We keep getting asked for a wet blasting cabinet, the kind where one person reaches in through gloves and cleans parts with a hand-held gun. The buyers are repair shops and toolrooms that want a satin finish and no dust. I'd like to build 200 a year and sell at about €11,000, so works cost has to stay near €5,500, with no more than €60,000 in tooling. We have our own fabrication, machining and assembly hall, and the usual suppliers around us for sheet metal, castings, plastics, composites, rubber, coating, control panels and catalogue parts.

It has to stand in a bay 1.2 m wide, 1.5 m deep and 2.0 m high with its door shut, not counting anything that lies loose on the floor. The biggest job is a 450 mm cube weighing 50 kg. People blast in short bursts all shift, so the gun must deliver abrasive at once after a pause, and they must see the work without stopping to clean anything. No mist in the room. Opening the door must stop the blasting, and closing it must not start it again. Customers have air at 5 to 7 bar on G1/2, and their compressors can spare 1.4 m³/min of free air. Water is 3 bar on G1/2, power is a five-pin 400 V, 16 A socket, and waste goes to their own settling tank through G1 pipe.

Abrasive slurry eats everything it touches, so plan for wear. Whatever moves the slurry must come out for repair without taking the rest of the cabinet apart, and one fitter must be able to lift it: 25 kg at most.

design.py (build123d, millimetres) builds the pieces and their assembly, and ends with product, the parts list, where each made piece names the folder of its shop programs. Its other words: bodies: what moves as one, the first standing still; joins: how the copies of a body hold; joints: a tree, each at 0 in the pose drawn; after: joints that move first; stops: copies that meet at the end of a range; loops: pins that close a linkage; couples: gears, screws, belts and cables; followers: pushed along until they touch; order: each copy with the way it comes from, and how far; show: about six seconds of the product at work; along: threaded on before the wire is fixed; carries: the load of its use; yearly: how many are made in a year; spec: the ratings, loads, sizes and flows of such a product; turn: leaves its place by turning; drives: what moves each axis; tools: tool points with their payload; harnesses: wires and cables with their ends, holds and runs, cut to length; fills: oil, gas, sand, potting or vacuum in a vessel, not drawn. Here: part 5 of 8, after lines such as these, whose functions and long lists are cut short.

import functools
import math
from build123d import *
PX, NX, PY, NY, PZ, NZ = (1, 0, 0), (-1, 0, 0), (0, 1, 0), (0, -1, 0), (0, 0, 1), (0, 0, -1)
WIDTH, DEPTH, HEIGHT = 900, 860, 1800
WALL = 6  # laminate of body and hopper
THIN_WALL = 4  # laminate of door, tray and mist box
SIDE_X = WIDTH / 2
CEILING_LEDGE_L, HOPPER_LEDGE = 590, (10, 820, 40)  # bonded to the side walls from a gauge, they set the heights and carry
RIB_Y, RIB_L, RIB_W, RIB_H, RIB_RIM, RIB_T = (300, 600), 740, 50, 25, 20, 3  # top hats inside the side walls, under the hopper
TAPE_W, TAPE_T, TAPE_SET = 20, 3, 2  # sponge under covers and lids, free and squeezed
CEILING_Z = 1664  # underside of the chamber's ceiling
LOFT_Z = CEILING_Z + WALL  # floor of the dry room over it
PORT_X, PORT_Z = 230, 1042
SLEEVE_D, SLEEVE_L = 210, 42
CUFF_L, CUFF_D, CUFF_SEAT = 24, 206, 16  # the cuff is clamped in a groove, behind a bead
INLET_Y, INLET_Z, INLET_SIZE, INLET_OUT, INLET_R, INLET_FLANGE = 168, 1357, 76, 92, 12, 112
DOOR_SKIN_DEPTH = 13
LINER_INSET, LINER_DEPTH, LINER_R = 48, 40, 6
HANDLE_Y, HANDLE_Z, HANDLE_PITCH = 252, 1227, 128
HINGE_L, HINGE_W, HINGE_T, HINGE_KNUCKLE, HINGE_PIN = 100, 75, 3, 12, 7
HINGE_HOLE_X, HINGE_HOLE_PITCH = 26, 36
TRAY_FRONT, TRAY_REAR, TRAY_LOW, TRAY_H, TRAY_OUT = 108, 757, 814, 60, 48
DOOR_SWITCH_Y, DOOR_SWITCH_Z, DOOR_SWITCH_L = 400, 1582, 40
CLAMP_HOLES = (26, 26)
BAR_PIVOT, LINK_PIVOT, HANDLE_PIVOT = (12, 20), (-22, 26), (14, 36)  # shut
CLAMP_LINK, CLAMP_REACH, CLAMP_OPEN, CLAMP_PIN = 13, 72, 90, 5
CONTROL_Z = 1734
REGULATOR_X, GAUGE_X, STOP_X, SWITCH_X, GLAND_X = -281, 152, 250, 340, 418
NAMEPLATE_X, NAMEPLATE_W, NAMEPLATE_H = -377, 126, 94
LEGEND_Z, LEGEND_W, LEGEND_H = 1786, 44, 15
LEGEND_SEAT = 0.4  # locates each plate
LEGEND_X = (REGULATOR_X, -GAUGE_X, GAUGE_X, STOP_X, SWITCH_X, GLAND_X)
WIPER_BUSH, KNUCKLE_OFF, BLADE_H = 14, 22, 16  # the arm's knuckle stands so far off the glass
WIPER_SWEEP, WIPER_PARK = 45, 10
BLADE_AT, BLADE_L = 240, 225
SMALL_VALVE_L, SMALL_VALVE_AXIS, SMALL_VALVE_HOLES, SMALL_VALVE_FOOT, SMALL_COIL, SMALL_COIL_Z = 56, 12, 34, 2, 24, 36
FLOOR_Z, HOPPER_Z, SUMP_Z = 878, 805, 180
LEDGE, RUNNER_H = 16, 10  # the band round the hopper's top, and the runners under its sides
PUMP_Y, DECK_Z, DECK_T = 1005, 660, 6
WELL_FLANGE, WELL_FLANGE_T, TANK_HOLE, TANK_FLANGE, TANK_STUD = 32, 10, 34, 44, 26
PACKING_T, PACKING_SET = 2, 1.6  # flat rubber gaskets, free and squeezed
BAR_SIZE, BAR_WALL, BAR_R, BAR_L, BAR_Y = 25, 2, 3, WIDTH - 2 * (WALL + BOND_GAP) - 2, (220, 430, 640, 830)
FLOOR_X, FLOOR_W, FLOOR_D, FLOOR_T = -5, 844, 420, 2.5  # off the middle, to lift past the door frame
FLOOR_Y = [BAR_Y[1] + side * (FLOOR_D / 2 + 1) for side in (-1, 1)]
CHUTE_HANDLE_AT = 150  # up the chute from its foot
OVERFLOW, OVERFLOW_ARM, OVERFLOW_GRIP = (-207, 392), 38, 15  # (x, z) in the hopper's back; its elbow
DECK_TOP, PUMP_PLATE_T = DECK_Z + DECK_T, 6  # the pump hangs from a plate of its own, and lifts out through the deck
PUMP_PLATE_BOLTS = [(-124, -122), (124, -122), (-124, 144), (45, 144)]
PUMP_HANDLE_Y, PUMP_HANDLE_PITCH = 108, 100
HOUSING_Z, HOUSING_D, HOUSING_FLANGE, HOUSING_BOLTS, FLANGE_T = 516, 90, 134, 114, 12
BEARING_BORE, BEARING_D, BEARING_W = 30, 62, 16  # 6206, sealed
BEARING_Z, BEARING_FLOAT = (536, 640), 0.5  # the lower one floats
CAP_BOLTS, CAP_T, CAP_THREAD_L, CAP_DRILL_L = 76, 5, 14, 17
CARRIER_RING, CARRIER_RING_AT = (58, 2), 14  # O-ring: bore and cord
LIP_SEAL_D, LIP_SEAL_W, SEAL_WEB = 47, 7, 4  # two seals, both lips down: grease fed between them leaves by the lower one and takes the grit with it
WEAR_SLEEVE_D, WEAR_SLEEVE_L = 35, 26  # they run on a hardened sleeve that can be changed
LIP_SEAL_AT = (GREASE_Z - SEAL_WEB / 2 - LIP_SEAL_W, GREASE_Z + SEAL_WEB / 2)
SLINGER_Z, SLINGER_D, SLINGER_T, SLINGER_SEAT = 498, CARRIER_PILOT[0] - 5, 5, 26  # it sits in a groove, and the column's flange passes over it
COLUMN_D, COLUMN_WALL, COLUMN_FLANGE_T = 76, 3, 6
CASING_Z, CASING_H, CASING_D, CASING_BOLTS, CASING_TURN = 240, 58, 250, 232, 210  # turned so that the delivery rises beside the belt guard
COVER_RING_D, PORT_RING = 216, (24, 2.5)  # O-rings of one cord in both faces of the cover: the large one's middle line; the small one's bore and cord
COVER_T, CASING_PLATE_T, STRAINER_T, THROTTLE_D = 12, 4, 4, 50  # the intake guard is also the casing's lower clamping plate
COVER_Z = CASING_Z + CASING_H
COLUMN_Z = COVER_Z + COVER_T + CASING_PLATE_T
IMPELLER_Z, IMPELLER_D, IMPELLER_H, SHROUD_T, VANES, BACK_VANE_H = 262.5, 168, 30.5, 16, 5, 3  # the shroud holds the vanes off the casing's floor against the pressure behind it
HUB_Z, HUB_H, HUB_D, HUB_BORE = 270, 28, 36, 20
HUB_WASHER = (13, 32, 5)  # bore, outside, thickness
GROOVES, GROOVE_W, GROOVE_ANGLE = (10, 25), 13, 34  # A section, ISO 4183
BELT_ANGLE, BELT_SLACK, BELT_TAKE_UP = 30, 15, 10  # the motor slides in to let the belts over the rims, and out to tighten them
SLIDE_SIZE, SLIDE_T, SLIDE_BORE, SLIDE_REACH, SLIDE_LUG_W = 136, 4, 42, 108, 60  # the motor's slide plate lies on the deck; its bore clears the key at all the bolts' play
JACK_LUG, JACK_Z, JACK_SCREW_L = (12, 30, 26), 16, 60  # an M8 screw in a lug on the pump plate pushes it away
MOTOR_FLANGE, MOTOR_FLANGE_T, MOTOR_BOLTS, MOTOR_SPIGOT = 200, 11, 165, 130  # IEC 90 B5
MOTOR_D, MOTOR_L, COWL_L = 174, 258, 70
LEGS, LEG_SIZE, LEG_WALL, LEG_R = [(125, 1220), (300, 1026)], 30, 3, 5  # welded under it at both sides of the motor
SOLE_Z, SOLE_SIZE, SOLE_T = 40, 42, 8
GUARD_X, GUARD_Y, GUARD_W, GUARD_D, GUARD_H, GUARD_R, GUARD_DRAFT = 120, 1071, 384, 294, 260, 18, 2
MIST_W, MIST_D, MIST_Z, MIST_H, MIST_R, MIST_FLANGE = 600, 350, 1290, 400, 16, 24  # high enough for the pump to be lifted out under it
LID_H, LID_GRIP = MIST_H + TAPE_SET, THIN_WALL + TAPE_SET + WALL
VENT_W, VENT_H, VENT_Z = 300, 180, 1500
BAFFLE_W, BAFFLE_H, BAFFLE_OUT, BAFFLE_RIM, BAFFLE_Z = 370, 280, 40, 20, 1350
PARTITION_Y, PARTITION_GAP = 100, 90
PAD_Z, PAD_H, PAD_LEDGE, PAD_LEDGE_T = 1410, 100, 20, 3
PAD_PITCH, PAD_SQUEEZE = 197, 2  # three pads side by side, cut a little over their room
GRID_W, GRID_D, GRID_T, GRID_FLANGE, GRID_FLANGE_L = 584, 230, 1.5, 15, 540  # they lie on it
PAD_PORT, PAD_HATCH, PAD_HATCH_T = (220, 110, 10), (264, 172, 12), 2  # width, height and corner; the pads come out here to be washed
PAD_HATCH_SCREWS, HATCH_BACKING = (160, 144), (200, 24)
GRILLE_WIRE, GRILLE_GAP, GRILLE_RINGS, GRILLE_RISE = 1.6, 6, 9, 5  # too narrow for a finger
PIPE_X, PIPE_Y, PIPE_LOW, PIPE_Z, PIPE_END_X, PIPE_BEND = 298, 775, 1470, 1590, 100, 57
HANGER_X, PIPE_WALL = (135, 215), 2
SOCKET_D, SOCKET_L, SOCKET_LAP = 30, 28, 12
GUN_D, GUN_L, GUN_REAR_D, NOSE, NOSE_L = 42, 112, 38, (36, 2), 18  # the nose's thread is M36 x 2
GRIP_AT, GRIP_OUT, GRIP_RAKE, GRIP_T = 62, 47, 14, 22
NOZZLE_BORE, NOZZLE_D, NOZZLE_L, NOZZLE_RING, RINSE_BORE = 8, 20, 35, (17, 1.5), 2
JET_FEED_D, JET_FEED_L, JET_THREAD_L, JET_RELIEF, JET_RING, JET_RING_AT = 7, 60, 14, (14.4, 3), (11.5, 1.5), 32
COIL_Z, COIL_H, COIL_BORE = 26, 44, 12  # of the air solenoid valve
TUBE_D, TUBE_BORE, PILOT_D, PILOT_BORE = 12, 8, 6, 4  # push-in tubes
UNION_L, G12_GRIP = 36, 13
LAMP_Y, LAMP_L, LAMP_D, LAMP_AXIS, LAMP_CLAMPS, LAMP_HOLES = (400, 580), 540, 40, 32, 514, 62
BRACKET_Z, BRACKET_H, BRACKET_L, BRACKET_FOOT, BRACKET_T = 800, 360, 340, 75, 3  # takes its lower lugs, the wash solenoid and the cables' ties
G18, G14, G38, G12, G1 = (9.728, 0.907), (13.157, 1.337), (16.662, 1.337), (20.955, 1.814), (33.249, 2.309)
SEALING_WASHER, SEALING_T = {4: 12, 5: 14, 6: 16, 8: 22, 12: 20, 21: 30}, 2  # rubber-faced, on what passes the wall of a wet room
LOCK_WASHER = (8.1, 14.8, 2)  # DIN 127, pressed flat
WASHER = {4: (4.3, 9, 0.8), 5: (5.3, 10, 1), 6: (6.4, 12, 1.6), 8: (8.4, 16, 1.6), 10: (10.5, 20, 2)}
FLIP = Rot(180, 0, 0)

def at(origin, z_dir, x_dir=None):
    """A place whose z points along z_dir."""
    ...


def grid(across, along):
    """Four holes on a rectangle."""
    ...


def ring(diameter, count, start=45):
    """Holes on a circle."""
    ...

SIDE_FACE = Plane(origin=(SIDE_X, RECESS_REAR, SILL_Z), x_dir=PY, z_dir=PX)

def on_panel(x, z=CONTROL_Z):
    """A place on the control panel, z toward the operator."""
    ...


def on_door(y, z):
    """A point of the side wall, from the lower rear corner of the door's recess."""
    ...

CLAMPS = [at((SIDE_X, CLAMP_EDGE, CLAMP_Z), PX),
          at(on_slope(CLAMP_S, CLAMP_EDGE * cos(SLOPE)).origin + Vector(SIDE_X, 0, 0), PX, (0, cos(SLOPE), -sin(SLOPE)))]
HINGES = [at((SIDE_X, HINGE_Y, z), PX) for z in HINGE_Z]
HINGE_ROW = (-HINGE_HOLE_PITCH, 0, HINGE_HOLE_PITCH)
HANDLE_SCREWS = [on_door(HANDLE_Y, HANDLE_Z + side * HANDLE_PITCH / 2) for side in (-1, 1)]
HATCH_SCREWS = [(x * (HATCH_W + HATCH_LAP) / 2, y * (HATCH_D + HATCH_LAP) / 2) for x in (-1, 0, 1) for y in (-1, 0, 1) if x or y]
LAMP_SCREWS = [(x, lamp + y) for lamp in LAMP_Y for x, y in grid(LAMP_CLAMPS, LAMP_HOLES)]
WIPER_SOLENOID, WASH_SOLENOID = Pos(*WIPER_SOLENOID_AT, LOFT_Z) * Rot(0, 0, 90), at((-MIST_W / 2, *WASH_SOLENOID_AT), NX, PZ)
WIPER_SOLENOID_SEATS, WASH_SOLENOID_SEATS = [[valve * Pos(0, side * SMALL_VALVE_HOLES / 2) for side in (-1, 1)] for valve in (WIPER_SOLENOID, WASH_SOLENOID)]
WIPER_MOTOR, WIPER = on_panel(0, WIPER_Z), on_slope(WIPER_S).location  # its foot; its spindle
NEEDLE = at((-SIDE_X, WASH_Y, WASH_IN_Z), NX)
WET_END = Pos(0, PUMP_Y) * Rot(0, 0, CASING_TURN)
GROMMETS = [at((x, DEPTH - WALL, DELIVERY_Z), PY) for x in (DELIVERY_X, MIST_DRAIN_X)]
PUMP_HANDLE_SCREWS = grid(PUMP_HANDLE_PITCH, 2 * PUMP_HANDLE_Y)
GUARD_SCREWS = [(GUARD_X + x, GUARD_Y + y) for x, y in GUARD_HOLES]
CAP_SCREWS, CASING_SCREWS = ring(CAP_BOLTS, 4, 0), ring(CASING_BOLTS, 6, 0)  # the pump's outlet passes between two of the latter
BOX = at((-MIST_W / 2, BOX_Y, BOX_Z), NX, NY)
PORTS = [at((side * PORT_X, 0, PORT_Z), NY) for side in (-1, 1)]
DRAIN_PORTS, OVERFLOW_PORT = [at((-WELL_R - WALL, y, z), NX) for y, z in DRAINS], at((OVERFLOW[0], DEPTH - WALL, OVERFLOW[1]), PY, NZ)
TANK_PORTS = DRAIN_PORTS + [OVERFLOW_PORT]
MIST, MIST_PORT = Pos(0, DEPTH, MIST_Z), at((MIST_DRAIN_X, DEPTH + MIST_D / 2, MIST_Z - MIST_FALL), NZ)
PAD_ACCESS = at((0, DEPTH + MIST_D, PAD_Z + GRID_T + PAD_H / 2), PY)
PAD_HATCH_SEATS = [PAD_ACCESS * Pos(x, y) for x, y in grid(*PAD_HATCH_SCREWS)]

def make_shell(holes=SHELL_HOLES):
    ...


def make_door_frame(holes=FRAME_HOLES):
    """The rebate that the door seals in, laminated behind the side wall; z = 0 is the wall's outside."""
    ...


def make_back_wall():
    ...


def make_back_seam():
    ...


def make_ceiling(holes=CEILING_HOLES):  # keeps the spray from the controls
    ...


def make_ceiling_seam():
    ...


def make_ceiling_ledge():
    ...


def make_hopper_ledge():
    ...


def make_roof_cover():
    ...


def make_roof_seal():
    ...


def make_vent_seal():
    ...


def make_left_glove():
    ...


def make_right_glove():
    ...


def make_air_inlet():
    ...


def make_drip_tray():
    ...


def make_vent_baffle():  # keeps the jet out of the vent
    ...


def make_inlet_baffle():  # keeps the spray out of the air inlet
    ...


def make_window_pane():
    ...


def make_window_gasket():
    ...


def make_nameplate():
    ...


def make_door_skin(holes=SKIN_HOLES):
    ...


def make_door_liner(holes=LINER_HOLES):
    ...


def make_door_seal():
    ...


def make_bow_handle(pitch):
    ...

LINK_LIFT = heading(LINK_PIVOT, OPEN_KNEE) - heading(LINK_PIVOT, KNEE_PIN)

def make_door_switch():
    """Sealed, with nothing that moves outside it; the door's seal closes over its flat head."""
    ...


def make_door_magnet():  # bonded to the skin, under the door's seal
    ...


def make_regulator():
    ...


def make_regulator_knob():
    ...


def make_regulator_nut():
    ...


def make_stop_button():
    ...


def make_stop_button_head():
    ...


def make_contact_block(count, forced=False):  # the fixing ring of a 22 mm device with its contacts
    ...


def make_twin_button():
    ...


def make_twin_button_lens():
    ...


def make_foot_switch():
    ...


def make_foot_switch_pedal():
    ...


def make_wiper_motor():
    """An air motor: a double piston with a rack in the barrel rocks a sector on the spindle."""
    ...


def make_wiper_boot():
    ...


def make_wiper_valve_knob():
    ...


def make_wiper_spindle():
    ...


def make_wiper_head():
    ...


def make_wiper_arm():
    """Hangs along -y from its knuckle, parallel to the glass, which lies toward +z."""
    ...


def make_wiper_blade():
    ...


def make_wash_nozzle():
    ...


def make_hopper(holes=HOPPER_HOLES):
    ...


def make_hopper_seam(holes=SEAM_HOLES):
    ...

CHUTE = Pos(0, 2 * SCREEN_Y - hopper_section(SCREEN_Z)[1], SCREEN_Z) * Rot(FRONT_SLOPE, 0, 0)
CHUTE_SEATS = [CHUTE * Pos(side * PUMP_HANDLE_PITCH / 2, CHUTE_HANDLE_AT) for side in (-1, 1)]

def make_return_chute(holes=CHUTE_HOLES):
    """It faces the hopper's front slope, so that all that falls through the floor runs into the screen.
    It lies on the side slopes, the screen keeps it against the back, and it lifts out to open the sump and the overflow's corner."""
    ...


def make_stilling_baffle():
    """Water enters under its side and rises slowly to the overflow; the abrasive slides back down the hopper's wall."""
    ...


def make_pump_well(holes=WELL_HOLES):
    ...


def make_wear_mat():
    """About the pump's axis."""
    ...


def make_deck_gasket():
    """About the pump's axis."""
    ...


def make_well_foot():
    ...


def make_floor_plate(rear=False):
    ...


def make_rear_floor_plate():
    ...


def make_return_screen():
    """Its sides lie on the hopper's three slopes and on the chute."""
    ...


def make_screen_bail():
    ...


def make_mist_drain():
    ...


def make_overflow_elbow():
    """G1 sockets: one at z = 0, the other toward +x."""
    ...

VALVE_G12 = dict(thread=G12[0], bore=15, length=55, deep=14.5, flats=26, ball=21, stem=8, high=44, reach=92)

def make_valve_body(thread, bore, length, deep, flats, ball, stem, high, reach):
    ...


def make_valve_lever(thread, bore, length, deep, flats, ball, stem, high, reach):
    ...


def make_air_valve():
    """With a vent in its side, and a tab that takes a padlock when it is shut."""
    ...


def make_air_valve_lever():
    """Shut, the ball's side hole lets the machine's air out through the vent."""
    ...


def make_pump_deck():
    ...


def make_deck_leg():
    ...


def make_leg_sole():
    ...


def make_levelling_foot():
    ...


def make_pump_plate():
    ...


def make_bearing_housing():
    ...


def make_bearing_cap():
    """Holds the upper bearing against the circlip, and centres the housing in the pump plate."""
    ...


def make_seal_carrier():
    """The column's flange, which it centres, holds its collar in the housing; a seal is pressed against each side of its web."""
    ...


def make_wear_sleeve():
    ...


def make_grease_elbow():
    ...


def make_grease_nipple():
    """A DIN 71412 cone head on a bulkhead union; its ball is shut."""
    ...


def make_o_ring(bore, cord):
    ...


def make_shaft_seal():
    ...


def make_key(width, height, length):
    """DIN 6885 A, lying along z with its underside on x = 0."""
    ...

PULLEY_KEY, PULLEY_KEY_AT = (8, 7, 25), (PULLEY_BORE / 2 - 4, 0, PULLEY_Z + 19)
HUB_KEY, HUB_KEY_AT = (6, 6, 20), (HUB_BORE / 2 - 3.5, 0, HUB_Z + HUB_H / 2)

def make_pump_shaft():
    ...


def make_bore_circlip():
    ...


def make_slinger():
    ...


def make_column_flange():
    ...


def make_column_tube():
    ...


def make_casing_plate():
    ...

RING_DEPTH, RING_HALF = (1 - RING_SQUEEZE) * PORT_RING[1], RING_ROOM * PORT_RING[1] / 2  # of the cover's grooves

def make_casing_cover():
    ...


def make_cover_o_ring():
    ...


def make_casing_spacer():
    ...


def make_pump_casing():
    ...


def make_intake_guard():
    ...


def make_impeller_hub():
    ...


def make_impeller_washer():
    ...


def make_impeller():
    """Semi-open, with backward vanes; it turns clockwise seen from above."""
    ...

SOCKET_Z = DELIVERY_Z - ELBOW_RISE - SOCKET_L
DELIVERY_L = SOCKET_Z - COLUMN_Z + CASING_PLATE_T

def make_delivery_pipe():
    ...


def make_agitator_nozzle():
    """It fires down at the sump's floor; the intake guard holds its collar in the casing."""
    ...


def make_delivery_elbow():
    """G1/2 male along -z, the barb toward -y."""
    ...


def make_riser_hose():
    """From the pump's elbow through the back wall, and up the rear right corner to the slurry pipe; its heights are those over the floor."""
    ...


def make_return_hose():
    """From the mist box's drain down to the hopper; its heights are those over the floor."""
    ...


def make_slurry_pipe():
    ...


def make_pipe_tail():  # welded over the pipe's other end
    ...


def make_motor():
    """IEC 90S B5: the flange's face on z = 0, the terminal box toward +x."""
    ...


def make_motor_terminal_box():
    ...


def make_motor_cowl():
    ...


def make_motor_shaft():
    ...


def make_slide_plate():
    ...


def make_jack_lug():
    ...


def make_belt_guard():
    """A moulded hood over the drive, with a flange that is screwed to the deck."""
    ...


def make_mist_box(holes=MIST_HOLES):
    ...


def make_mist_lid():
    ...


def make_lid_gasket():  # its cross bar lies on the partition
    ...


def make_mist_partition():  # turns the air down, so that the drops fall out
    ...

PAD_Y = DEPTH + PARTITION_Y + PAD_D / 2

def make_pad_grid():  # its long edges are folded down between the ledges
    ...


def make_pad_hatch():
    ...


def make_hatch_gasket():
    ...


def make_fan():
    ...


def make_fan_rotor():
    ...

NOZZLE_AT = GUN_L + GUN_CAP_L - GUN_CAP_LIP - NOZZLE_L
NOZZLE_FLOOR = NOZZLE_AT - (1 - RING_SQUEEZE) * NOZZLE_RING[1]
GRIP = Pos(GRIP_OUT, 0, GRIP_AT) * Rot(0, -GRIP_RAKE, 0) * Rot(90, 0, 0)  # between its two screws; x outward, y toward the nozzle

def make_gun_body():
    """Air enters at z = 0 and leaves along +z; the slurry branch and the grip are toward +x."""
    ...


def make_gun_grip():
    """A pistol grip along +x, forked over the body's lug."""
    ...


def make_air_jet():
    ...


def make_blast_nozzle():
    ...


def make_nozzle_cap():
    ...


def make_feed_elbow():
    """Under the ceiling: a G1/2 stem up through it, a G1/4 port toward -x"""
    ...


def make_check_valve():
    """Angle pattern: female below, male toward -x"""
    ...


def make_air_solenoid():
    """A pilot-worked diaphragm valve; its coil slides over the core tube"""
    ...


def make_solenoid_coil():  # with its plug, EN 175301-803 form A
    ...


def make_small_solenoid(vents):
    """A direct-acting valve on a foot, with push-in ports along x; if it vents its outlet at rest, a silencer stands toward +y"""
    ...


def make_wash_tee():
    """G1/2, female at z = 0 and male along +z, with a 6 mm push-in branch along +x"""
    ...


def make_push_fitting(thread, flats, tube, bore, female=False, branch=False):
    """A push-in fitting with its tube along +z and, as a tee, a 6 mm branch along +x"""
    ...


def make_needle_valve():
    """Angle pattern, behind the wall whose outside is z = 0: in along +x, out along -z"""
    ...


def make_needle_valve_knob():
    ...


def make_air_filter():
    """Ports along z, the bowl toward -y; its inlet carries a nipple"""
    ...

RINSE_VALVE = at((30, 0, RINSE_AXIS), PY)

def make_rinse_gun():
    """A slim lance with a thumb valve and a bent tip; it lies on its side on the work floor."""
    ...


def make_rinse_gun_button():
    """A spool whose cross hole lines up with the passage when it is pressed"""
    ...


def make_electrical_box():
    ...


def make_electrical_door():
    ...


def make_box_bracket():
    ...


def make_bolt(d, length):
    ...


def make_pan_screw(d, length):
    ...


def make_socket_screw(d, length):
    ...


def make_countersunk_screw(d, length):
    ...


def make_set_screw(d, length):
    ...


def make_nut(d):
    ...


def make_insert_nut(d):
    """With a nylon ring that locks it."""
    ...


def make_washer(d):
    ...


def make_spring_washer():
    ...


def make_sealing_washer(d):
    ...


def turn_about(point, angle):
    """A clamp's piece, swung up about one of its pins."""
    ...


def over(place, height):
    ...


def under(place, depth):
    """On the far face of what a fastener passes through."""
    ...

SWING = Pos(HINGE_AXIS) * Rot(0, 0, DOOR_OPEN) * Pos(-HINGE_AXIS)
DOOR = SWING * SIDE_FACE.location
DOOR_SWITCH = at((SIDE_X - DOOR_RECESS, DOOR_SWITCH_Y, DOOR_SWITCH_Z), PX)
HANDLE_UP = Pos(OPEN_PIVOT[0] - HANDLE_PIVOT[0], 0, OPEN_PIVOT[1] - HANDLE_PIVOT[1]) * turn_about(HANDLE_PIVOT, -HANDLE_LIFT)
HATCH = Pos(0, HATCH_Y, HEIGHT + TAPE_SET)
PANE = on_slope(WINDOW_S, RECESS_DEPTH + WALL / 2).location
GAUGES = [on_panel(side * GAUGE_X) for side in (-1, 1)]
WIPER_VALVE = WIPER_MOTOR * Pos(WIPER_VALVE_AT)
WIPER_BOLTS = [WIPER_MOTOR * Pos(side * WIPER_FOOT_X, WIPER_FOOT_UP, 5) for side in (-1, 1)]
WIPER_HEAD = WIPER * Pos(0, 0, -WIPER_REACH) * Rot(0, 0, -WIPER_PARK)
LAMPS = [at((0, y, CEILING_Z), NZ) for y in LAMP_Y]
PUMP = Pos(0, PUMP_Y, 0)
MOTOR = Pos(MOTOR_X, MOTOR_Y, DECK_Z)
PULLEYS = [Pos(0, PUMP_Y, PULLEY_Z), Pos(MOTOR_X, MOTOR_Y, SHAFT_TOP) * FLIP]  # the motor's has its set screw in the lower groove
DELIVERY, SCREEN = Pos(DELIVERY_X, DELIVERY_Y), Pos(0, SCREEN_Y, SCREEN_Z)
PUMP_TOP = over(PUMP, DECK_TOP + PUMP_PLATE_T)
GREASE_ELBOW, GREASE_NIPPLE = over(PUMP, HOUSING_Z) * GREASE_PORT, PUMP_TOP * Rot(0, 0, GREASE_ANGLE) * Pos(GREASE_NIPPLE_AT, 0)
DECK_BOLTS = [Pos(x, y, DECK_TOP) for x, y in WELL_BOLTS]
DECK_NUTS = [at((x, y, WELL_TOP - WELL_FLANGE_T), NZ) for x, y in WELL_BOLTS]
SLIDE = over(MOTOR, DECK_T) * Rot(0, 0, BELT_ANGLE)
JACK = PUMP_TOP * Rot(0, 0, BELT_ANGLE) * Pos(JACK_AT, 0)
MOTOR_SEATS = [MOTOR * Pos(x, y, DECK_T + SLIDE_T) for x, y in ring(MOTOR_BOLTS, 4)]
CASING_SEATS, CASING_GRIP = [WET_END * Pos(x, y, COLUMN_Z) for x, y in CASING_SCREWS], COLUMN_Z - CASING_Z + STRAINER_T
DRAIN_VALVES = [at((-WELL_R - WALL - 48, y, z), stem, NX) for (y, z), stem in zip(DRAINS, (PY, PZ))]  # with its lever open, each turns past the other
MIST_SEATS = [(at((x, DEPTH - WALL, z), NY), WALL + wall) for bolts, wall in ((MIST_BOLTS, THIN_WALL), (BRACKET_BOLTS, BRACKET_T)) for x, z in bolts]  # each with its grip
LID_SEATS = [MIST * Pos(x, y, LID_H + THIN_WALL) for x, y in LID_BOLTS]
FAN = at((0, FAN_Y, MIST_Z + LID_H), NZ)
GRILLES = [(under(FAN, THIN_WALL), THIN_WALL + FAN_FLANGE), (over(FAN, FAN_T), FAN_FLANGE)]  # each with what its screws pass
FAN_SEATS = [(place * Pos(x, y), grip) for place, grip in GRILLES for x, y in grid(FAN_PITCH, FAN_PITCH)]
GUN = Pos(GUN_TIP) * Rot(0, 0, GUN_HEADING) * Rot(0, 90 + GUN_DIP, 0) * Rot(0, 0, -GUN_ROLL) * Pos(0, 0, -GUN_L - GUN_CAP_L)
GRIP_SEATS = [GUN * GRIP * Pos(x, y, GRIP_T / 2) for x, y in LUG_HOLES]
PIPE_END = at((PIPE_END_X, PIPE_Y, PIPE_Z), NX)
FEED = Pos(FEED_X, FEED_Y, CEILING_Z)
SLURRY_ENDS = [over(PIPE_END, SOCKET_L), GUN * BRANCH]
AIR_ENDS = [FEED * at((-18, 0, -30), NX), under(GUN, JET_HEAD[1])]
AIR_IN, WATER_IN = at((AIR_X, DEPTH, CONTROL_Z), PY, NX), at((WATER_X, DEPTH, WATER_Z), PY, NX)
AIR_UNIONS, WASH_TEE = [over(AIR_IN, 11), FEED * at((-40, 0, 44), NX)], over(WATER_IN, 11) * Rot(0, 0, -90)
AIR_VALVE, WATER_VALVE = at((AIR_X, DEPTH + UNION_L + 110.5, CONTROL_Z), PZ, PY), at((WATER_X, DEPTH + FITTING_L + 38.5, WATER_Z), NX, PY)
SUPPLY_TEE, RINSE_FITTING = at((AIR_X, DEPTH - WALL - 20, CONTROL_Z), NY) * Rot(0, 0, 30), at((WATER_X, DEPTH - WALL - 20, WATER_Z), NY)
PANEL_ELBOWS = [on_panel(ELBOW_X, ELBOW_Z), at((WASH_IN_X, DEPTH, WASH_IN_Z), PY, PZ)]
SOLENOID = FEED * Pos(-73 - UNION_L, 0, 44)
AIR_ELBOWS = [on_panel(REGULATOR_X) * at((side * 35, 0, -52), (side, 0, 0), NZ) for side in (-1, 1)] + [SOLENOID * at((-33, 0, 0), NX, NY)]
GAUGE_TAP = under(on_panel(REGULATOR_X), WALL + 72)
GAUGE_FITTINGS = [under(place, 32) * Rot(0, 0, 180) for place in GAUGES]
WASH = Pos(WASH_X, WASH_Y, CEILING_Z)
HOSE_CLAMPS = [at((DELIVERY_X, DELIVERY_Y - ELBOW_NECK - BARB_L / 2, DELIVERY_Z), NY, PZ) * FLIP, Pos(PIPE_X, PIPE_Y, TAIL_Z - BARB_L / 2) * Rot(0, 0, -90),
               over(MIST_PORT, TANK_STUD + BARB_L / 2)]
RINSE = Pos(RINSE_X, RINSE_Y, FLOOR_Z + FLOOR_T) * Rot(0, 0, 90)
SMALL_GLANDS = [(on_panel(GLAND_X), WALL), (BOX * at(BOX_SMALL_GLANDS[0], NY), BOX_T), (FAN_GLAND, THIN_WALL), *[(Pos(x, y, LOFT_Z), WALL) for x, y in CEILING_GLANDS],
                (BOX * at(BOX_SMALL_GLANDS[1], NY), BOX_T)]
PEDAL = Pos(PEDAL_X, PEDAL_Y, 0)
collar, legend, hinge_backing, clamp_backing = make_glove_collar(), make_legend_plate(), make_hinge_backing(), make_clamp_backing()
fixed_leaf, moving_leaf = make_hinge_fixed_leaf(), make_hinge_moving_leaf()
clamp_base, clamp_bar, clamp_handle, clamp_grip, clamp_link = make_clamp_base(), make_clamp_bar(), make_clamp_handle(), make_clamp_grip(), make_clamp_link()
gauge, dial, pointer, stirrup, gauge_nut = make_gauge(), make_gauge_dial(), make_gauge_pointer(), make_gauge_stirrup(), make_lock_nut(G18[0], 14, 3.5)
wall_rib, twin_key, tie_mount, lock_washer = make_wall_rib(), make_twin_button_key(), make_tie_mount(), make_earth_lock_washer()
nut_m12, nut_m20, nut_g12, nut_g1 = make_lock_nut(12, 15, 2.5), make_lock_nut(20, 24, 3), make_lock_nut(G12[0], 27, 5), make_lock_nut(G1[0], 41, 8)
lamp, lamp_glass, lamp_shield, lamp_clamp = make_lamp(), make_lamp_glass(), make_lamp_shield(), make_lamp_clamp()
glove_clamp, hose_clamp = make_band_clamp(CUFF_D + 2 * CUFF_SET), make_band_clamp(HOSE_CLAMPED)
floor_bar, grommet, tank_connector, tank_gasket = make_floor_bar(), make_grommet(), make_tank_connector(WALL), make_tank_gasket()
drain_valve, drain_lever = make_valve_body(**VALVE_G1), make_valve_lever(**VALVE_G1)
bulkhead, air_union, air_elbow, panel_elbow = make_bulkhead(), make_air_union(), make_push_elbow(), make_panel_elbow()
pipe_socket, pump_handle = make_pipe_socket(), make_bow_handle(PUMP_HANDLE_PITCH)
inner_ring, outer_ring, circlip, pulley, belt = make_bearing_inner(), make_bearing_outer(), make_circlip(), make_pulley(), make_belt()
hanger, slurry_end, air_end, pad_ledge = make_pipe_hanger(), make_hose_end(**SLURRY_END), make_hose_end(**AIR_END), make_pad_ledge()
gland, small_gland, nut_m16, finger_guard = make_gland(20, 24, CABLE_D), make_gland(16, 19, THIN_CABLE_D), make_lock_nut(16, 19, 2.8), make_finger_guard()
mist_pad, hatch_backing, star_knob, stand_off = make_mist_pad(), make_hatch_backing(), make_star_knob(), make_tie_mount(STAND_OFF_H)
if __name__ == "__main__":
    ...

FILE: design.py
    ceiling_ledge, hopper_ledge, shaft_seal, casing_spacer = make_ceiling_ledge(), make_hopper_ledge(), make_shaft_seal(), make_casing_spacer()
    deck_leg, leg_sole, levelling_foot = make_deck_leg(), make_leg_sole(), make_levelling_foot()
    assembly = Compound(children=[
        Location() * make_shell(),  # Shell-1
        SIDE_FACE.location * make_door_frame(),  # Door frame-1
        *[at((side * (SIDE_X - WALL), y, WALL), PZ, (0, side, 0)) * wall_rib for side in (-1, 1) for y in RIB_Y],  # Wall rib
        at((0, DEPTH, 0), NY) * make_back_wall(),  # Back wall-1
        Pos(0, 0, CEILING_Z) * make_ceiling(),  # Ceiling-1
        Location() * make_hopper(),  # Hopper-1
        *[Pos(0, DEPTH - WALL - CEILING_LEDGE_L / 2, CEILING_Z) * Rot(0, 0, angle) * Pos(WALL - SIDE_X, 0) * FLIP * ceiling_ledge for angle in (0, 180)],  # Ceiling ledge
        *[Pos(side * (SIDE_X - WALL - HOPPER_LEDGE[0] / 2), DEPTH - WALL - HOPPER_LEDGE[1] / 2, HOPPER_Z - RUNNER_H - HOPPER_LEDGE[2] / 2) * hopper_ledge for side in (-1, 1)],  # Hopper ledge
        Pos(0, 0, CEILING_Z) * make_ceiling_seam(),  # Ceiling seam-1
        Location() * make_hopper_seam(),  # Hopper seam-1
        at((0, DEPTH, 0), NY) * make_back_seam(),  # Back seam-1
        Location() * make_pump_well(),  # Pump well-1
        PUMP * make_well_foot(),  # Well foot-1
        HATCH * make_roof_cover(),  # Roof cover-1
        HATCH * make_roof_seal(),  # Roof seal-1
        *[HATCH * Pos(x, y, THIN_WALL) * make_pan_screw(4.2, 16) for x, y in HATCH_SCREWS],  # Roof screw
        *[place * collar for place in PORTS],  # Glove collar
        Pos(-PORT_X, SLEEVE_L - CUFF_L, PORT_Z) * make_left_glove(),  # Left glove-1
        Pos(PORT_X, SLEEVE_L - CUFF_L, PORT_Z) * make_right_glove(),  # Right glove-1
        *[over(place, CUFF_L - SLEEVE_L - CUFF_SEAT / 2) * Rot(0, 0, 90) * glove_clamp for place in PORTS],  # Glove clamp
        at((-SIDE_X, INLET_Y, INLET_Z), NX) * make_air_inlet(),  # Air inlet-1
        at((WALL + THIN_WALL - SIDE_X, INLET_Y, INLET_Z - INLET_FLANGE / 2), PX) * make_inlet_baffle(),  # Inlet baffle-1
        Pos(SIDE_X, (TRAY_FRONT + TRAY_REAR) / 2, TRAY_LOW) * make_drip_tray(),  # Drip tray-1
        at((0, DEPTH - WALL, BAFFLE_Z), NY) * make_vent_baffle(),  # Vent baffle-1
        PANE * make_window_gasket(),  # Window gasket-1
        PANE * make_window_pane(),  # Window pane-1
        on_panel(NAMEPLATE_X) * make_nameplate(),  # Nameplate-1
        *[over(on_panel(x, LEGEND_Z), -LEGEND_SEAT) * legend for x in LEGEND_X],  # Legend plate

        DOOR * make_door_skin(),  # Door skin-1
        DOOR * make_door_liner(),  # Door liner-1
        over(DOOR, -DOOR_SKIN_DEPTH - THIN_WALL) * make_door_seal(),  # Door seal-1
        DOOR * Pos(*on_door(HANDLE_Y, HANDLE_Z)) * make_bow_handle(HANDLE_PITCH),  # Door handle-1
        *[under(DOOR * Pos(x, y), LINER_DEPTH) * make_sealing_washer(6) for x, y in HANDLE_SCREWS],  # Handle washer
        *[under(DOOR * Pos(x, y), LINER_DEPTH + SEALING_T) * make_pan_screw(6, 50) for x, y in HANDLE_SCREWS],  # Handle screw
        *[hinge * fixed_leaf for hinge in HINGES],  # Hinge fixed leaf
        *[SWING * hinge * moving_leaf for hinge in HINGES],  # Hinge moving leaf
        *[under(hinge * Pos(HINGE_HOLE_X, 0), WALL) * hinge_backing for hinge in HINGES],  # Hinge backing
        *[under(SWING * hinge * Pos(-HINGE_HOLE_X, 0), THIN_WALL) * hinge_backing for hinge in HINGES],  # Hinge backing
        *[hinge * Pos(HINGE_HOLE_X, y, HINGE_T) * make_countersunk_screw(5, 16) for hinge in HINGES for y in HINGE_ROW],  # Wall leaf screw
        *[SWING * hinge * Pos(-HINGE_HOLE_X, y, HINGE_T) * make_countersunk_screw(5, 12) for hinge in HINGES for y in HINGE_ROW],  # Door leaf screw
        *[under(clamp, WALL) * clamp_backing for clamp in CLAMPS],  # Clamp backing
        *[clamp * clamp_base for clamp in CLAMPS],  # Clamp base
        *[clamp * turn_about(BAR_PIVOT, CLAMP_OPEN) * clamp_bar for clamp in CLAMPS],  # Clamp bar
        *[clamp * HANDLE_UP * clamp_handle for clamp in CLAMPS],  # Clamp handle
        *[clamp * HANDLE_UP * clamp_grip for clamp in CLAMPS],  # Clamp grip
        *[clamp * turn_about(LINK_PIVOT, LINK_LIFT) * clamp_link for clamp in CLAMPS],  # Clamp link
        *[clamp * Pos(x, y, 2.5) * make_pan_screw(5, 16) for clamp in CLAMPS for x, y in grid(*CLAMP_HOLES)],  # Clamp screw
        DOOR_SWITCH * make_door_switch(),  # Door switch-1
        DOOR * Pos(*on_door(DOOR_SWITCH_Y, DOOR_SWITCH_Z), -THIN_WALL) * make_door_magnet(),  # Door magnet-1
        *[place * make_sealing_washer(12) for place in (under(DOOR_SWITCH, WALL), over(WASH, WALL), NEEDLE, under(PANEL_ELBOWS[1], WALL))],  # Stem washer
        under(DOOR_SWITCH, WALL + SEALING_T) * nut_m12,  # Lock nut M12-1

        on_panel(REGULATOR_X) * make_regulator(),  # Regulator-1
        on_panel(REGULATOR_X) * make_regulator_knob(),  # Regulator knob-1
        on_panel(REGULATOR_X) * make_regulator_nut(),  # Regulator nut-1
        *[place * gauge for place in GAUGES],  # Gauge
        *[place * dial for place in GAUGES],  # Gauge dial
        *[place * pointer for place in GAUGES],  # Gauge pointer
        *[over(place, -WALL) * stirrup for place in GAUGES],  # Gauge stirrup
        *[under(place, WALL + 18) * gauge_nut for place in GAUGES],  # Gauge nut
        on_panel(STOP_X) * make_stop_button(),  # Emergency stop-1
        on_panel(STOP_X) * make_stop_button_head(),  # Emergency stop head-1
        on_panel(SWITCH_X) * make_twin_button(),  # Twin button-1
        on_panel(SWITCH_X, CONTROL_Z + 17) * twin_key,  # Start key-1
        on_panel(SWITCH_X, CONTROL_Z - 17) * twin_key,  # Stop key-1
        on_panel(SWITCH_X) * make_twin_button_lens(),  # Pilot lens-1
        over(on_panel(STOP_X), -WALL) * make_contact_block(3, forced=True),  # Emergency stop contact-1
        over(on_panel(SWITCH_X), -WALL) * make_contact_block(3),  # Twin button contacts-1
        *[place * small_gland for place, _ in SMALL_GLANDS],  # Small gland
        *[under(place, wall) * nut_m16 for place, wall in SMALL_GLANDS],  # Lock nut M16
        *[place * panel_elbow for place in PANEL_ELBOWS],  # Panel elbow
        under(PANEL_ELBOWS[0], WALL) * nut_m12,  # Lock nut M12-2
        PEDAL * make_foot_switch(),  # Foot switch-1
        PEDAL * make_foot_switch_pedal(),  # Foot switch pedal-1

        WIPER_MOTOR * make_wiper_motor(),  # Wiper motor-1
        WIPER * make_wiper_boot(),  # Wiper boot-1
        WIPER * Rot(0, 0, -WIPER_PARK) * make_wiper_spindle(),  # Wiper spindle-1
        WIPER_VALVE * make_wiper_valve_knob(),  # Wiper valve knob-1
        *[place * make_bolt(6, 25) for place in WIPER_BOLTS],  # Wiper bolt
        *[under(place, 5 + WALL) * make_washer(6) for place in WIPER_BOLTS],  # Wiper washer
        *[under(place, 5 + WALL + WASHER[6][2]) * make_insert_nut(6) for place in WIPER_BOLTS],  # Wiper nut
        WIPER_HEAD * make_wiper_head(),  # Wiper head-1
        under(WIPER_HEAD, 8) * make_insert_nut(5),  # Wiper arm nut-1
        WIPER_HEAD * make_wiper_arm(),  # Wiper arm-1
        WIPER_HEAD * Pos(0, -BLADE_AT, KNUCKLE_OFF) * make_wiper_blade(),  # Wiper blade-1
        WASH * make_wash_nozzle(),  # Wash nozzle-1
        NEEDLE * make_needle_valve(),  # Needle valve-1
        NEEDLE * make_needle_valve_knob(),  # Needle valve knob-1
        *[place * nut_m12 for place in (over(WASH, WALL + SEALING_T), over(NEEDLE, SEALING_T))],  # Lock nut M12
        WIPER_SOLENOID * make_small_solenoid(vents=True),  # Wiper solenoid valve-1
        WASH_SOLENOID * make_small_solenoid(vents=False),  # Wash solenoid valve-1
        *[over(seat, SMALL_VALVE_FOOT) * make_pan_screw(4, 16) for seat in WIPER_SOLENOID_SEATS + WASH_SOLENOID_SEATS],  # Solenoid screw
        *[under(seat, WALL) * make_sealing_washer(4) for seat in WIPER_SOLENOID_SEATS],  # Solenoid washer
        *[under(seat, WALL + SEALING_T) * make_nut(4) for seat in WIPER_SOLENOID_SEATS],  # Solenoid nut
        *[under(seat, BRACKET_T) * make_insert_nut(4) for seat in WASH_SOLENOID_SEATS],  # Wash solenoid nut
        *[place * lamp for place in LAMPS],  # Lamp
        *[place * lamp_glass for place in LAMPS],  # Lamp glass
        *[place * lamp_shield for place in LAMPS],  # Lamp shield
        *[place * Pos(side * LAMP_CLAMPS / 2, 0) * lamp_clamp for place in LAMPS for side in (-1, 1)],  # Lamp clamp
        *[at((x, y, CEILING_Z - 2), NZ) * make_pan_screw(5, 16) for x, y in LAMP_SCREWS],  # Lamp screw
        *[Pos(x, y, LOFT_Z) * make_sealing_washer(5) for x, y in LAMP_SCREWS],  # Lamp washer
        *[Pos(x, y, LOFT_Z + SEALING_T) * make_nut(5) for x, y in LAMP_SCREWS],  # Lamp nut

        *[Pos(0, y, FLOOR_Z - BAR_SIZE / 2) * floor_bar for y in BAR_Y],  # Floor bar
        Pos(FLOOR_X, FLOOR_Y[0], FLOOR_Z) * make_floor_plate(),  # Floor plate-1
        Pos(FLOOR_X, FLOOR_Y[1], FLOOR_Z) * make_rear_floor_plate(),  # Rear floor plate-1
        SCREEN * make_return_screen(),  # Return screen-1
        SCREEN * make_screen_bail(),  # Screen bail-1
        Location() * make_return_chute(),  # Return chute-1
        CHUTE * Pos(0, CHUTE_HANDLE_AT) * Rot(0, 0, 90) * make_bow_handle(PUMP_HANDLE_PITCH),  # Chute handle-1
        *[under(place, WALL) * make_washer(6) for place in CHUTE_SEATS],  # Chute washer
        *[under(place, WALL + WASHER[6][2]) * make_bolt(6, 16) for place in CHUTE_SEATS],  # Chute bolt
        Location() * make_stilling_baffle(),  # Stilling baffle-1
        over(PUMP, SUMP_Z) * make_wear_mat(),  # Wear mat-1
        *[place * tank_connector for place in TANK_PORTS],  # Tank connector
        *[place * tank_gasket for place in (*[under(mouth, WALL) for mouth in TANK_PORTS], under(MIST_PORT, THIN_WALL))],  # Tank gasket
        *[place * nut_g1 for place in TANK_PORTS + [MIST_PORT]],  # Lock nut G1
        over(OVERFLOW_PORT, TANK_STUD - OVERFLOW_GRIP) * make_overflow_elbow(),  # Overflow elbow-1
        *[place * drain_valve for place in DRAIN_VALVES],  # Drain valve
        *[place * Rot(0, 0, -90) * drain_lever for place in DRAIN_VALVES],  # Drain valve lever

        over(PUMP, DECK_Z) * make_pump_deck(),  # Pump deck-1
        *[Pos(x, y, SOLE_Z + SOLE_T) * deck_leg for x, y in LEGS],  # Deck leg
        *[Pos(x, y, SOLE_Z) * leg_sole for x, y in LEGS],  # Leg sole
        *[Pos(x, y, 0) * levelling_foot for x, y in LEGS],  # Levelling foot
        *[at((x, y, SOLE_Z), NZ) * make_nut(10) for x, y in LEGS],  # Foot nut
        over(PUMP, DECK_Z - PACKING_T) * make_deck_gasket(),  # Deck gasket-1
        *[place * make_bolt(8, 30) for place in DECK_BOLTS],  # Deck bolt
        *[place * make_washer(8) for place in DECK_NUTS],  # Deck washer
        *[over(place, WASHER[8][2]) * make_insert_nut(8) for place in DECK_NUTS],  # Deck nut
        over(PUMP, DECK_TOP) * make_pump_plate(),  # Pump plate-1
        *[PUMP_TOP * Pos(x, y) * make_bolt(8, 12) for x, y in PUMP_PLATE_BOLTS],  # Pump plate bolt
        *[PUMP_TOP * Pos(0, side * PUMP_HANDLE_Y) * Rot(0, 0, 90) * pump_handle for side in (-1, 1)],  # Pump handle
        *[under(PUMP_TOP * Pos(x, y), PUMP_PLATE_T) * make_bolt(6, 16) for x, y in PUMP_HANDLE_SCREWS],  # Pump handle bolt
        over(PUMP, HOUSING_Z) * make_bearing_housing(),  # Bearing housing-1
        *[PUMP_TOP * Pos(x, y) * make_spring_washer() for x, y in ring(HOUSING_BOLTS, 4)],  # Housing lock washer
        *[PUMP_TOP * Pos(x, y, LOCK_WASHER[2]) * make_bolt(8, 20) for x, y in ring(HOUSING_BOLTS, 4)],  # Housing bolt
        over(PUMP, DECK_TOP) * make_bearing_cap(),  # Bearing cap-1
        *[PUMP * Pos(x, y, DECK_TOP + CAP_T) * make_socket_screw(5, 16) for x, y in CAP_SCREWS],  # Cap screw
        *[over(PUMP, z) * inner_ring for z in BEARING_Z],  # Bearing inner ring
        *[over(PUMP, z) * outer_ring for z in BEARING_Z],  # Bearing outer ring
        *[over(PUMP, z) * circlip for z in (BEARING_Z[0] - 1.5, BEARING_Z[1] + BEARING_W)],  # Circlip
        over(PUMP, BEARING_Z[1]) * FLIP * make_bore_circlip(),  # Bore circlip-1
        over(PUMP, HOUSING_Z) * make_seal_carrier(),  # Seal carrier-1
        over(PUMP, HOUSING_Z + CARRIER_RING_AT) * make_o_ring(*CARRIER_RING),  # Carrier O-ring-1
        *[over(PUMP, HOUSING_Z + z + LIP_SEAL_W) * FLIP * shaft_seal for z in LIP_SEAL_AT],  # Shaft seal
        over(PUMP, BEARING_Z[0] - 1.5 - WEAR_SLEEVE_L) * make_wear_sleeve(),  # Wear sleeve-1
        GREASE_ELBOW * make_grease_elbow(),  # Grease elbow-1
        GREASE_NIPPLE * make_grease_nipple(),  # Grease nipple-1
        PUMP * make_pump_shaft(),  # Pump shaft-1
        over(PUMP, SLINGER_Z) * make_slinger(),  # Slinger-1
        over(PUMP, HOUSING_Z - COLUMN_FLANGE_T) * make_column_flange(),  # Column flange-1
        over(PUMP, COLUMN_Z) * make_column_tube(),  # Column tube-1
        over(WET_END, COLUMN_Z - CASING_PLATE_T) * make_casing_plate(),  # Casing plate-1
        *[under(PUMP * Pos(x, y, HOUSING_Z), COLUMN_FLANGE_T) * make_spring_washer() for x, y in ring(HOUSING_BOLTS, 4)],  # Column lock washer
        *[under(PUMP * Pos(x, y, HOUSING_Z), COLUMN_FLANGE_T + LOCK_WASHER[2]) * make_bolt(8, 20) for x, y in ring(HOUSING_BOLTS, 4)],  # Column bolt
        over(WET_END, COVER_Z) * make_casing_cover(),  # Casing cover-1
        over(WET_END, COVER_Z + RING_DEPTH / 2) * make_cover_o_ring(),  # Cover O-ring-1
        over(DELIVERY, COVER_Z + COVER_T - RING_DEPTH / 2) * make_o_ring(*PORT_RING),  # Port O-ring-1
        *[under(place, CASING_PLATE_T) * casing_spacer for place in CASING_SEATS],  # Casing spacer
        over(WET_END, CASING_Z) * make_pump_casing(),  # Pump casing-1
        over(WET_END, CASING_Z - STRAINER_T) * make_intake_guard(),  # Intake guard-1
        *[place * make_bolt(6, 90) for place in CASING_SEATS],  # Casing bolt
        *[under(place, CASING_GRIP) * make_washer(6) for place in CASING_SEATS],  # Casing washer
        *[under(place, CASING_GRIP + WASHER[6][2]) * make_insert_nut(6) for place in CASING_SEATS],  # Casing nut
        over(PUMP, IMPELLER_Z) * make_impeller(),  # Impeller-1
        over(PUMP, HUB_Z) * make_impeller_hub(),  # Impeller hub-1
        PUMP * Pos(HUB_KEY_AT) * make_key(*HUB_KEY),  # Impeller key-1
        under(PUMP, -HUB_Z) * make_impeller_washer(),  # Impeller washer-1
        under(PUMP, HUB_WASHER[2] - HUB_Z) * make_insert_nut(12),  # Impeller nut-1
        PUMP * Pos(PULLEY_KEY_AT) * make_key(*PULLEY_KEY),  # Pulley key-1
        *[place * pulley for place in PULLEYS],  # Pulley
        *[place * at((PULLEY_KEY_AT[0] + PULLEY_KEY[1] + 12, 0, GROOVES[1]), PX) * make_set_screw(6, 12) for place in PULLEYS],  # Pulley set screw
        *[over(PULLEYS[0], z) * Rot(0, 0, BELT_ANGLE) * belt for z in GROOVES],  # Belt
        MOTOR * make_motor(),  # Pump motor-1
        MOTOR * make_motor_terminal_box(),  # Motor terminal box-1
        over(MOTOR, -MOTOR_L) * make_motor_cowl(),  # Motor cowl-1
        MOTOR * make_motor_shaft(),  # Motor shaft-1
        SLIDE * make_slide_plate(),  # Slide plate-1
        JACK * make_jack_lug(),  # Jack lug-1
        SLIDE * at((-SLIDE_REACH - JACK_SCREW_L, 0, PUMP_PLATE_T + JACK_Z), NX) * make_bolt(8, JACK_SCREW_L),  # Jack screw-1
        JACK * at((-JACK_LUG[0] / 2, 0, JACK_Z), NX) * make_nut(8),  # Jack nut-1
        *[place * make_washer(10) for place in MOTOR_SEATS],  # Motor washer
        *[over(place, WASHER[10][2]) * make_bolt(10, 40) for place in MOTOR_SEATS],  # Motor bolt
        *[under(place, SLIDE_T + DECK_T + MOTOR_FLANGE_T) * make_insert_nut(10) for place in MOTOR_SEATS],  # Motor nut
        Pos(GUARD_X, GUARD_Y, DECK_TOP) * make_belt_guard(),  # Belt guard-1
        *[Pos(x, y, DECK_TOP + THIN_WALL) * make_washer(6) for x, y in GUARD_SCREWS],  # Guard washer
        *[Pos(x, y, DECK_TOP + THIN_WALL + WASHER[6][2]) * make_bolt(6, 12) for x, y in GUARD_SCREWS],  # Guard bolt

        over(DELIVERY, CASING_Z) * FLIP * make_agitator_nozzle(),  # Agitator nozzle-1

        over(DELIVERY, SOCKET_Z - DELIVERY_L) * make_delivery_pipe(),  # Delivery pipe-1
        over(DELIVERY, SOCKET_Z + SOCKET_L) * make_delivery_elbow(),  # Delivery elbow-1
        *[place * grommet for place in GROMMETS],  # Hose grommet
        Location() * make_riser_hose(),  # Riser hose-1
        *[place * hose_clamp for place in HOSE_CLAMPS],  # Hose clamp
        Pos(PIPE_X, PIPE_Y, PIPE_LOW) * make_slurry_pipe(),  # Slurry pipe-1
        at((PIPE_X, PIPE_Y, PIPE_LOW), NZ) * make_pipe_tail(),  # Pipe tail-1
        *[place * pipe_socket for place in (PIPE_END, over(DELIVERY, SOCKET_Z))],  # Pipe socket
        *[Pos(x, PIPE_Y, PIPE_Z) * hanger for x in HANGER_X],  # Pipe hanger
        *[Pos(x, PIPE_Y, LOFT_Z) * make_sealing_washer(8) for x in HANGER_X],  # Hanger washer
        *[Pos(x, PIPE_Y, LOFT_Z + SEALING_T) * make_nut(8) for x in HANGER_X],  # Hanger nut
        *[place * slurry_end for place in SLURRY_ENDS],  # Slurry hose end
        *[place * air_end for place in AIR_ENDS],  # Air hose end
        GUN * make_gun_body(),  # Gun body-1
        GUN * GRIP * make_gun_grip(),  # Gun grip-1
        *[place * make_pan_screw(5, 30) for place in GRIP_SEATS],  # Grip screw
        *[under(place, GRIP_T) * make_insert_nut(5) for place in GRIP_SEATS],  # Grip nut
        GUN * Rot(0, 0, 30) * make_air_jet(),  # Air jet-1
        over(GUN, JET_RING_AT) * make_o_ring(*JET_RING),  # Jet O-ring-1
        over(GUN, (NOZZLE_FLOOR + NOZZLE_AT) / 2) * make_o_ring(*NOZZLE_RING),  # Nozzle O-ring-1
        over(GUN, NOZZLE_AT) * make_blast_nozzle(),  # Blast nozzle-1
        over(GUN, GUN_L) * make_nozzle_cap(),  # Nozzle cap-1
        RINSE * make_rinse_gun(),  # Rinse gun-1
        RINSE * RINSE_VALVE * make_rinse_gun_button(),  # Rinse gun button-1

        *[place * bulkhead for place in (AIR_IN, WATER_IN)],  # Bulkhead
        *[place * make_sealing_washer(21) for place in (WATER_IN, over(FEED, WALL))],  # Bulkhead washer
        *[place * nut_g12 for place in (AIR_IN, over(WATER_IN, SEALING_T), over(FEED, WALL + SEALING_T))],  # Lock nut G12
        *[place * air_union for place in AIR_UNIONS],  # Air union
        over(AIR_UNIONS[0], UNION_L) * make_air_filter(),  # Air filter-1
        AIR_VALVE * make_air_valve(),  # Air valve-1
        AIR_VALVE * make_air_valve_lever(),  # Air valve lever-1
        WASH_TEE * make_wash_tee(),  # Wash tee-1
        WATER_VALVE * make_valve_body(**VALVE_G12),  # Supply valve-1
        WATER_VALVE * make_valve_lever(**VALVE_G12),  # Supply valve lever-1
        FEED * make_feed_elbow(),  # Feed elbow-1
        over(FEED, 14) * make_check_valve(),  # Check valve-1
        SOLENOID * make_air_solenoid(),  # Air solenoid valve-1
        over(SOLENOID, COIL_Z) * make_solenoid_coil(),  # Solenoid coil-1
        over(SOLENOID, COIL_Z + COIL_H) * nut_m12,  # Lock nut M12-5
        under(PANEL_ELBOWS[1], WALL + SEALING_T) * nut_m12,  # Lock nut M12-6
        under(GREASE_NIPPLE, PUMP_PLATE_T) * nut_m12,  # Lock nut M12-7
        SUPPLY_TEE * make_push_fitting(G12[0], 24, TUBE_D, TUBE_BORE, branch=True),  # Supply tee-1
        RINSE_FITTING * make_push_fitting(G12[0], 24, TUBE_D, TUBE_BORE),  # Rinse fitting-1
        *[place * air_elbow for place in AIR_ELBOWS],  # Air elbow
        GAUGE_TAP * make_push_fitting(G14[0], 17, PILOT_D, PILOT_BORE),  # Gauge tap-1
        GAUGE_FITTINGS[0] * make_push_fitting(G18[0], 14, PILOT_D, PILOT_BORE, female=True),  # Gauge fitting-1
        GAUGE_FITTINGS[1] * make_push_fitting(G18[0], 14, PILOT_D, PILOT_BORE, female=True, branch=True),  # Gauge tee-1

        MIST * make_mist_box(),  # Mist box-1
        at((0, DEPTH + (THIN_WALL - WALL) / 2, VENT_Z), NY) * make_vent_seal(),  # Vent seal-1
        Pos(-MIST_W / 2, DEPTH, BRACKET_Z) * make_box_bracket(),  # Box bracket-1
        *[place * make_sealing_washer(8) for place, _ in MIST_SEATS],  # Mist washer
        *[over(place, SEALING_T) * make_bolt(8, 25) for place, _ in MIST_SEATS],  # Mist bolt
        *[under(place, grip) * make_sealing_washer(8) for place, grip in MIST_SEATS],  # Mist washer
        *[under(place, grip + SEALING_T) * make_insert_nut(8) for place, grip in MIST_SEATS],  # Mist nut
        at((0, DEPTH + PARTITION_Y, MIST_Z + MIST_H), NY) * make_mist_partition(),  # Mist partition-1
        *[Pos(0, PAD_Y, PAD_Z) * Rot(0, 0, angle) * Pos(THIN_WALL - MIST_W / 2, 0) * FLIP * pad_ledge for angle in (0, 180)],  # Pad ledge
        Pos(0, PAD_Y, PAD_Z) * make_pad_grid(),  # Pad grid-1
        *[Pos(side * PAD_PITCH, PAD_Y, PAD_Z + GRID_T) * mist_pad for side in (-1, 0, 1)],  # Mist filter pad
        *[under(PAD_ACCESS * Pos(0, side * PAD_HATCH_SCREWS[1] / 2), THIN_WALL) * hatch_backing for side in (-1, 1)],  # Hatch backing
        over(PAD_ACCESS, TAPE_SET - TAPE_T) * make_hatch_gasket(),  # Hatch gasket-1
        over(PAD_ACCESS, TAPE_SET) * make_pad_hatch(),  # Pad hatch-1
        *[over(place, TAPE_SET + PAD_HATCH_T) * star_knob for place in PAD_HATCH_SEATS],  # Star knob
        MIST_PORT * make_mist_drain(),  # Mist drain-1
        Location() * make_return_hose(),  # Return hose-1
        over(MIST, LID_H - TAPE_T) * make_lid_gasket(),  # Lid gasket-1
        over(MIST, LID_H) * make_mist_lid(),  # Mist lid-1
        *[seat * make_washer(6) for seat in LID_SEATS + [under(place, LID_GRIP) for place in LID_SEATS]],  # Lid washer
        *[over(place, WASHER[6][2]) * make_bolt(6, 25) for place in LID_SEATS],  # Lid bolt
        *[under(place, LID_GRIP + WASHER[6][2]) * make_insert_nut(6) for place in LID_SEATS],  # Lid nut
        FAN * make_fan(),  # Exhaust fan-1
        FAN * make_fan_rotor(),  # Exhaust fan rotor-1
        *[place * finger_guard for place, _ in GRILLES],  # Finger guard
        *[over(place, GRILLE_WIRE) * make_pan_screw(4, 16) for place, _ in FAN_SEATS],  # Fan screw
        *[under(place, grip) * make_insert_nut(4) for place, grip in FAN_SEATS],  # Fan nut

        BOX * make_electrical_box(),  # Electrical box-1
        BOX * make_electrical_door(),  # Electrical box door-1
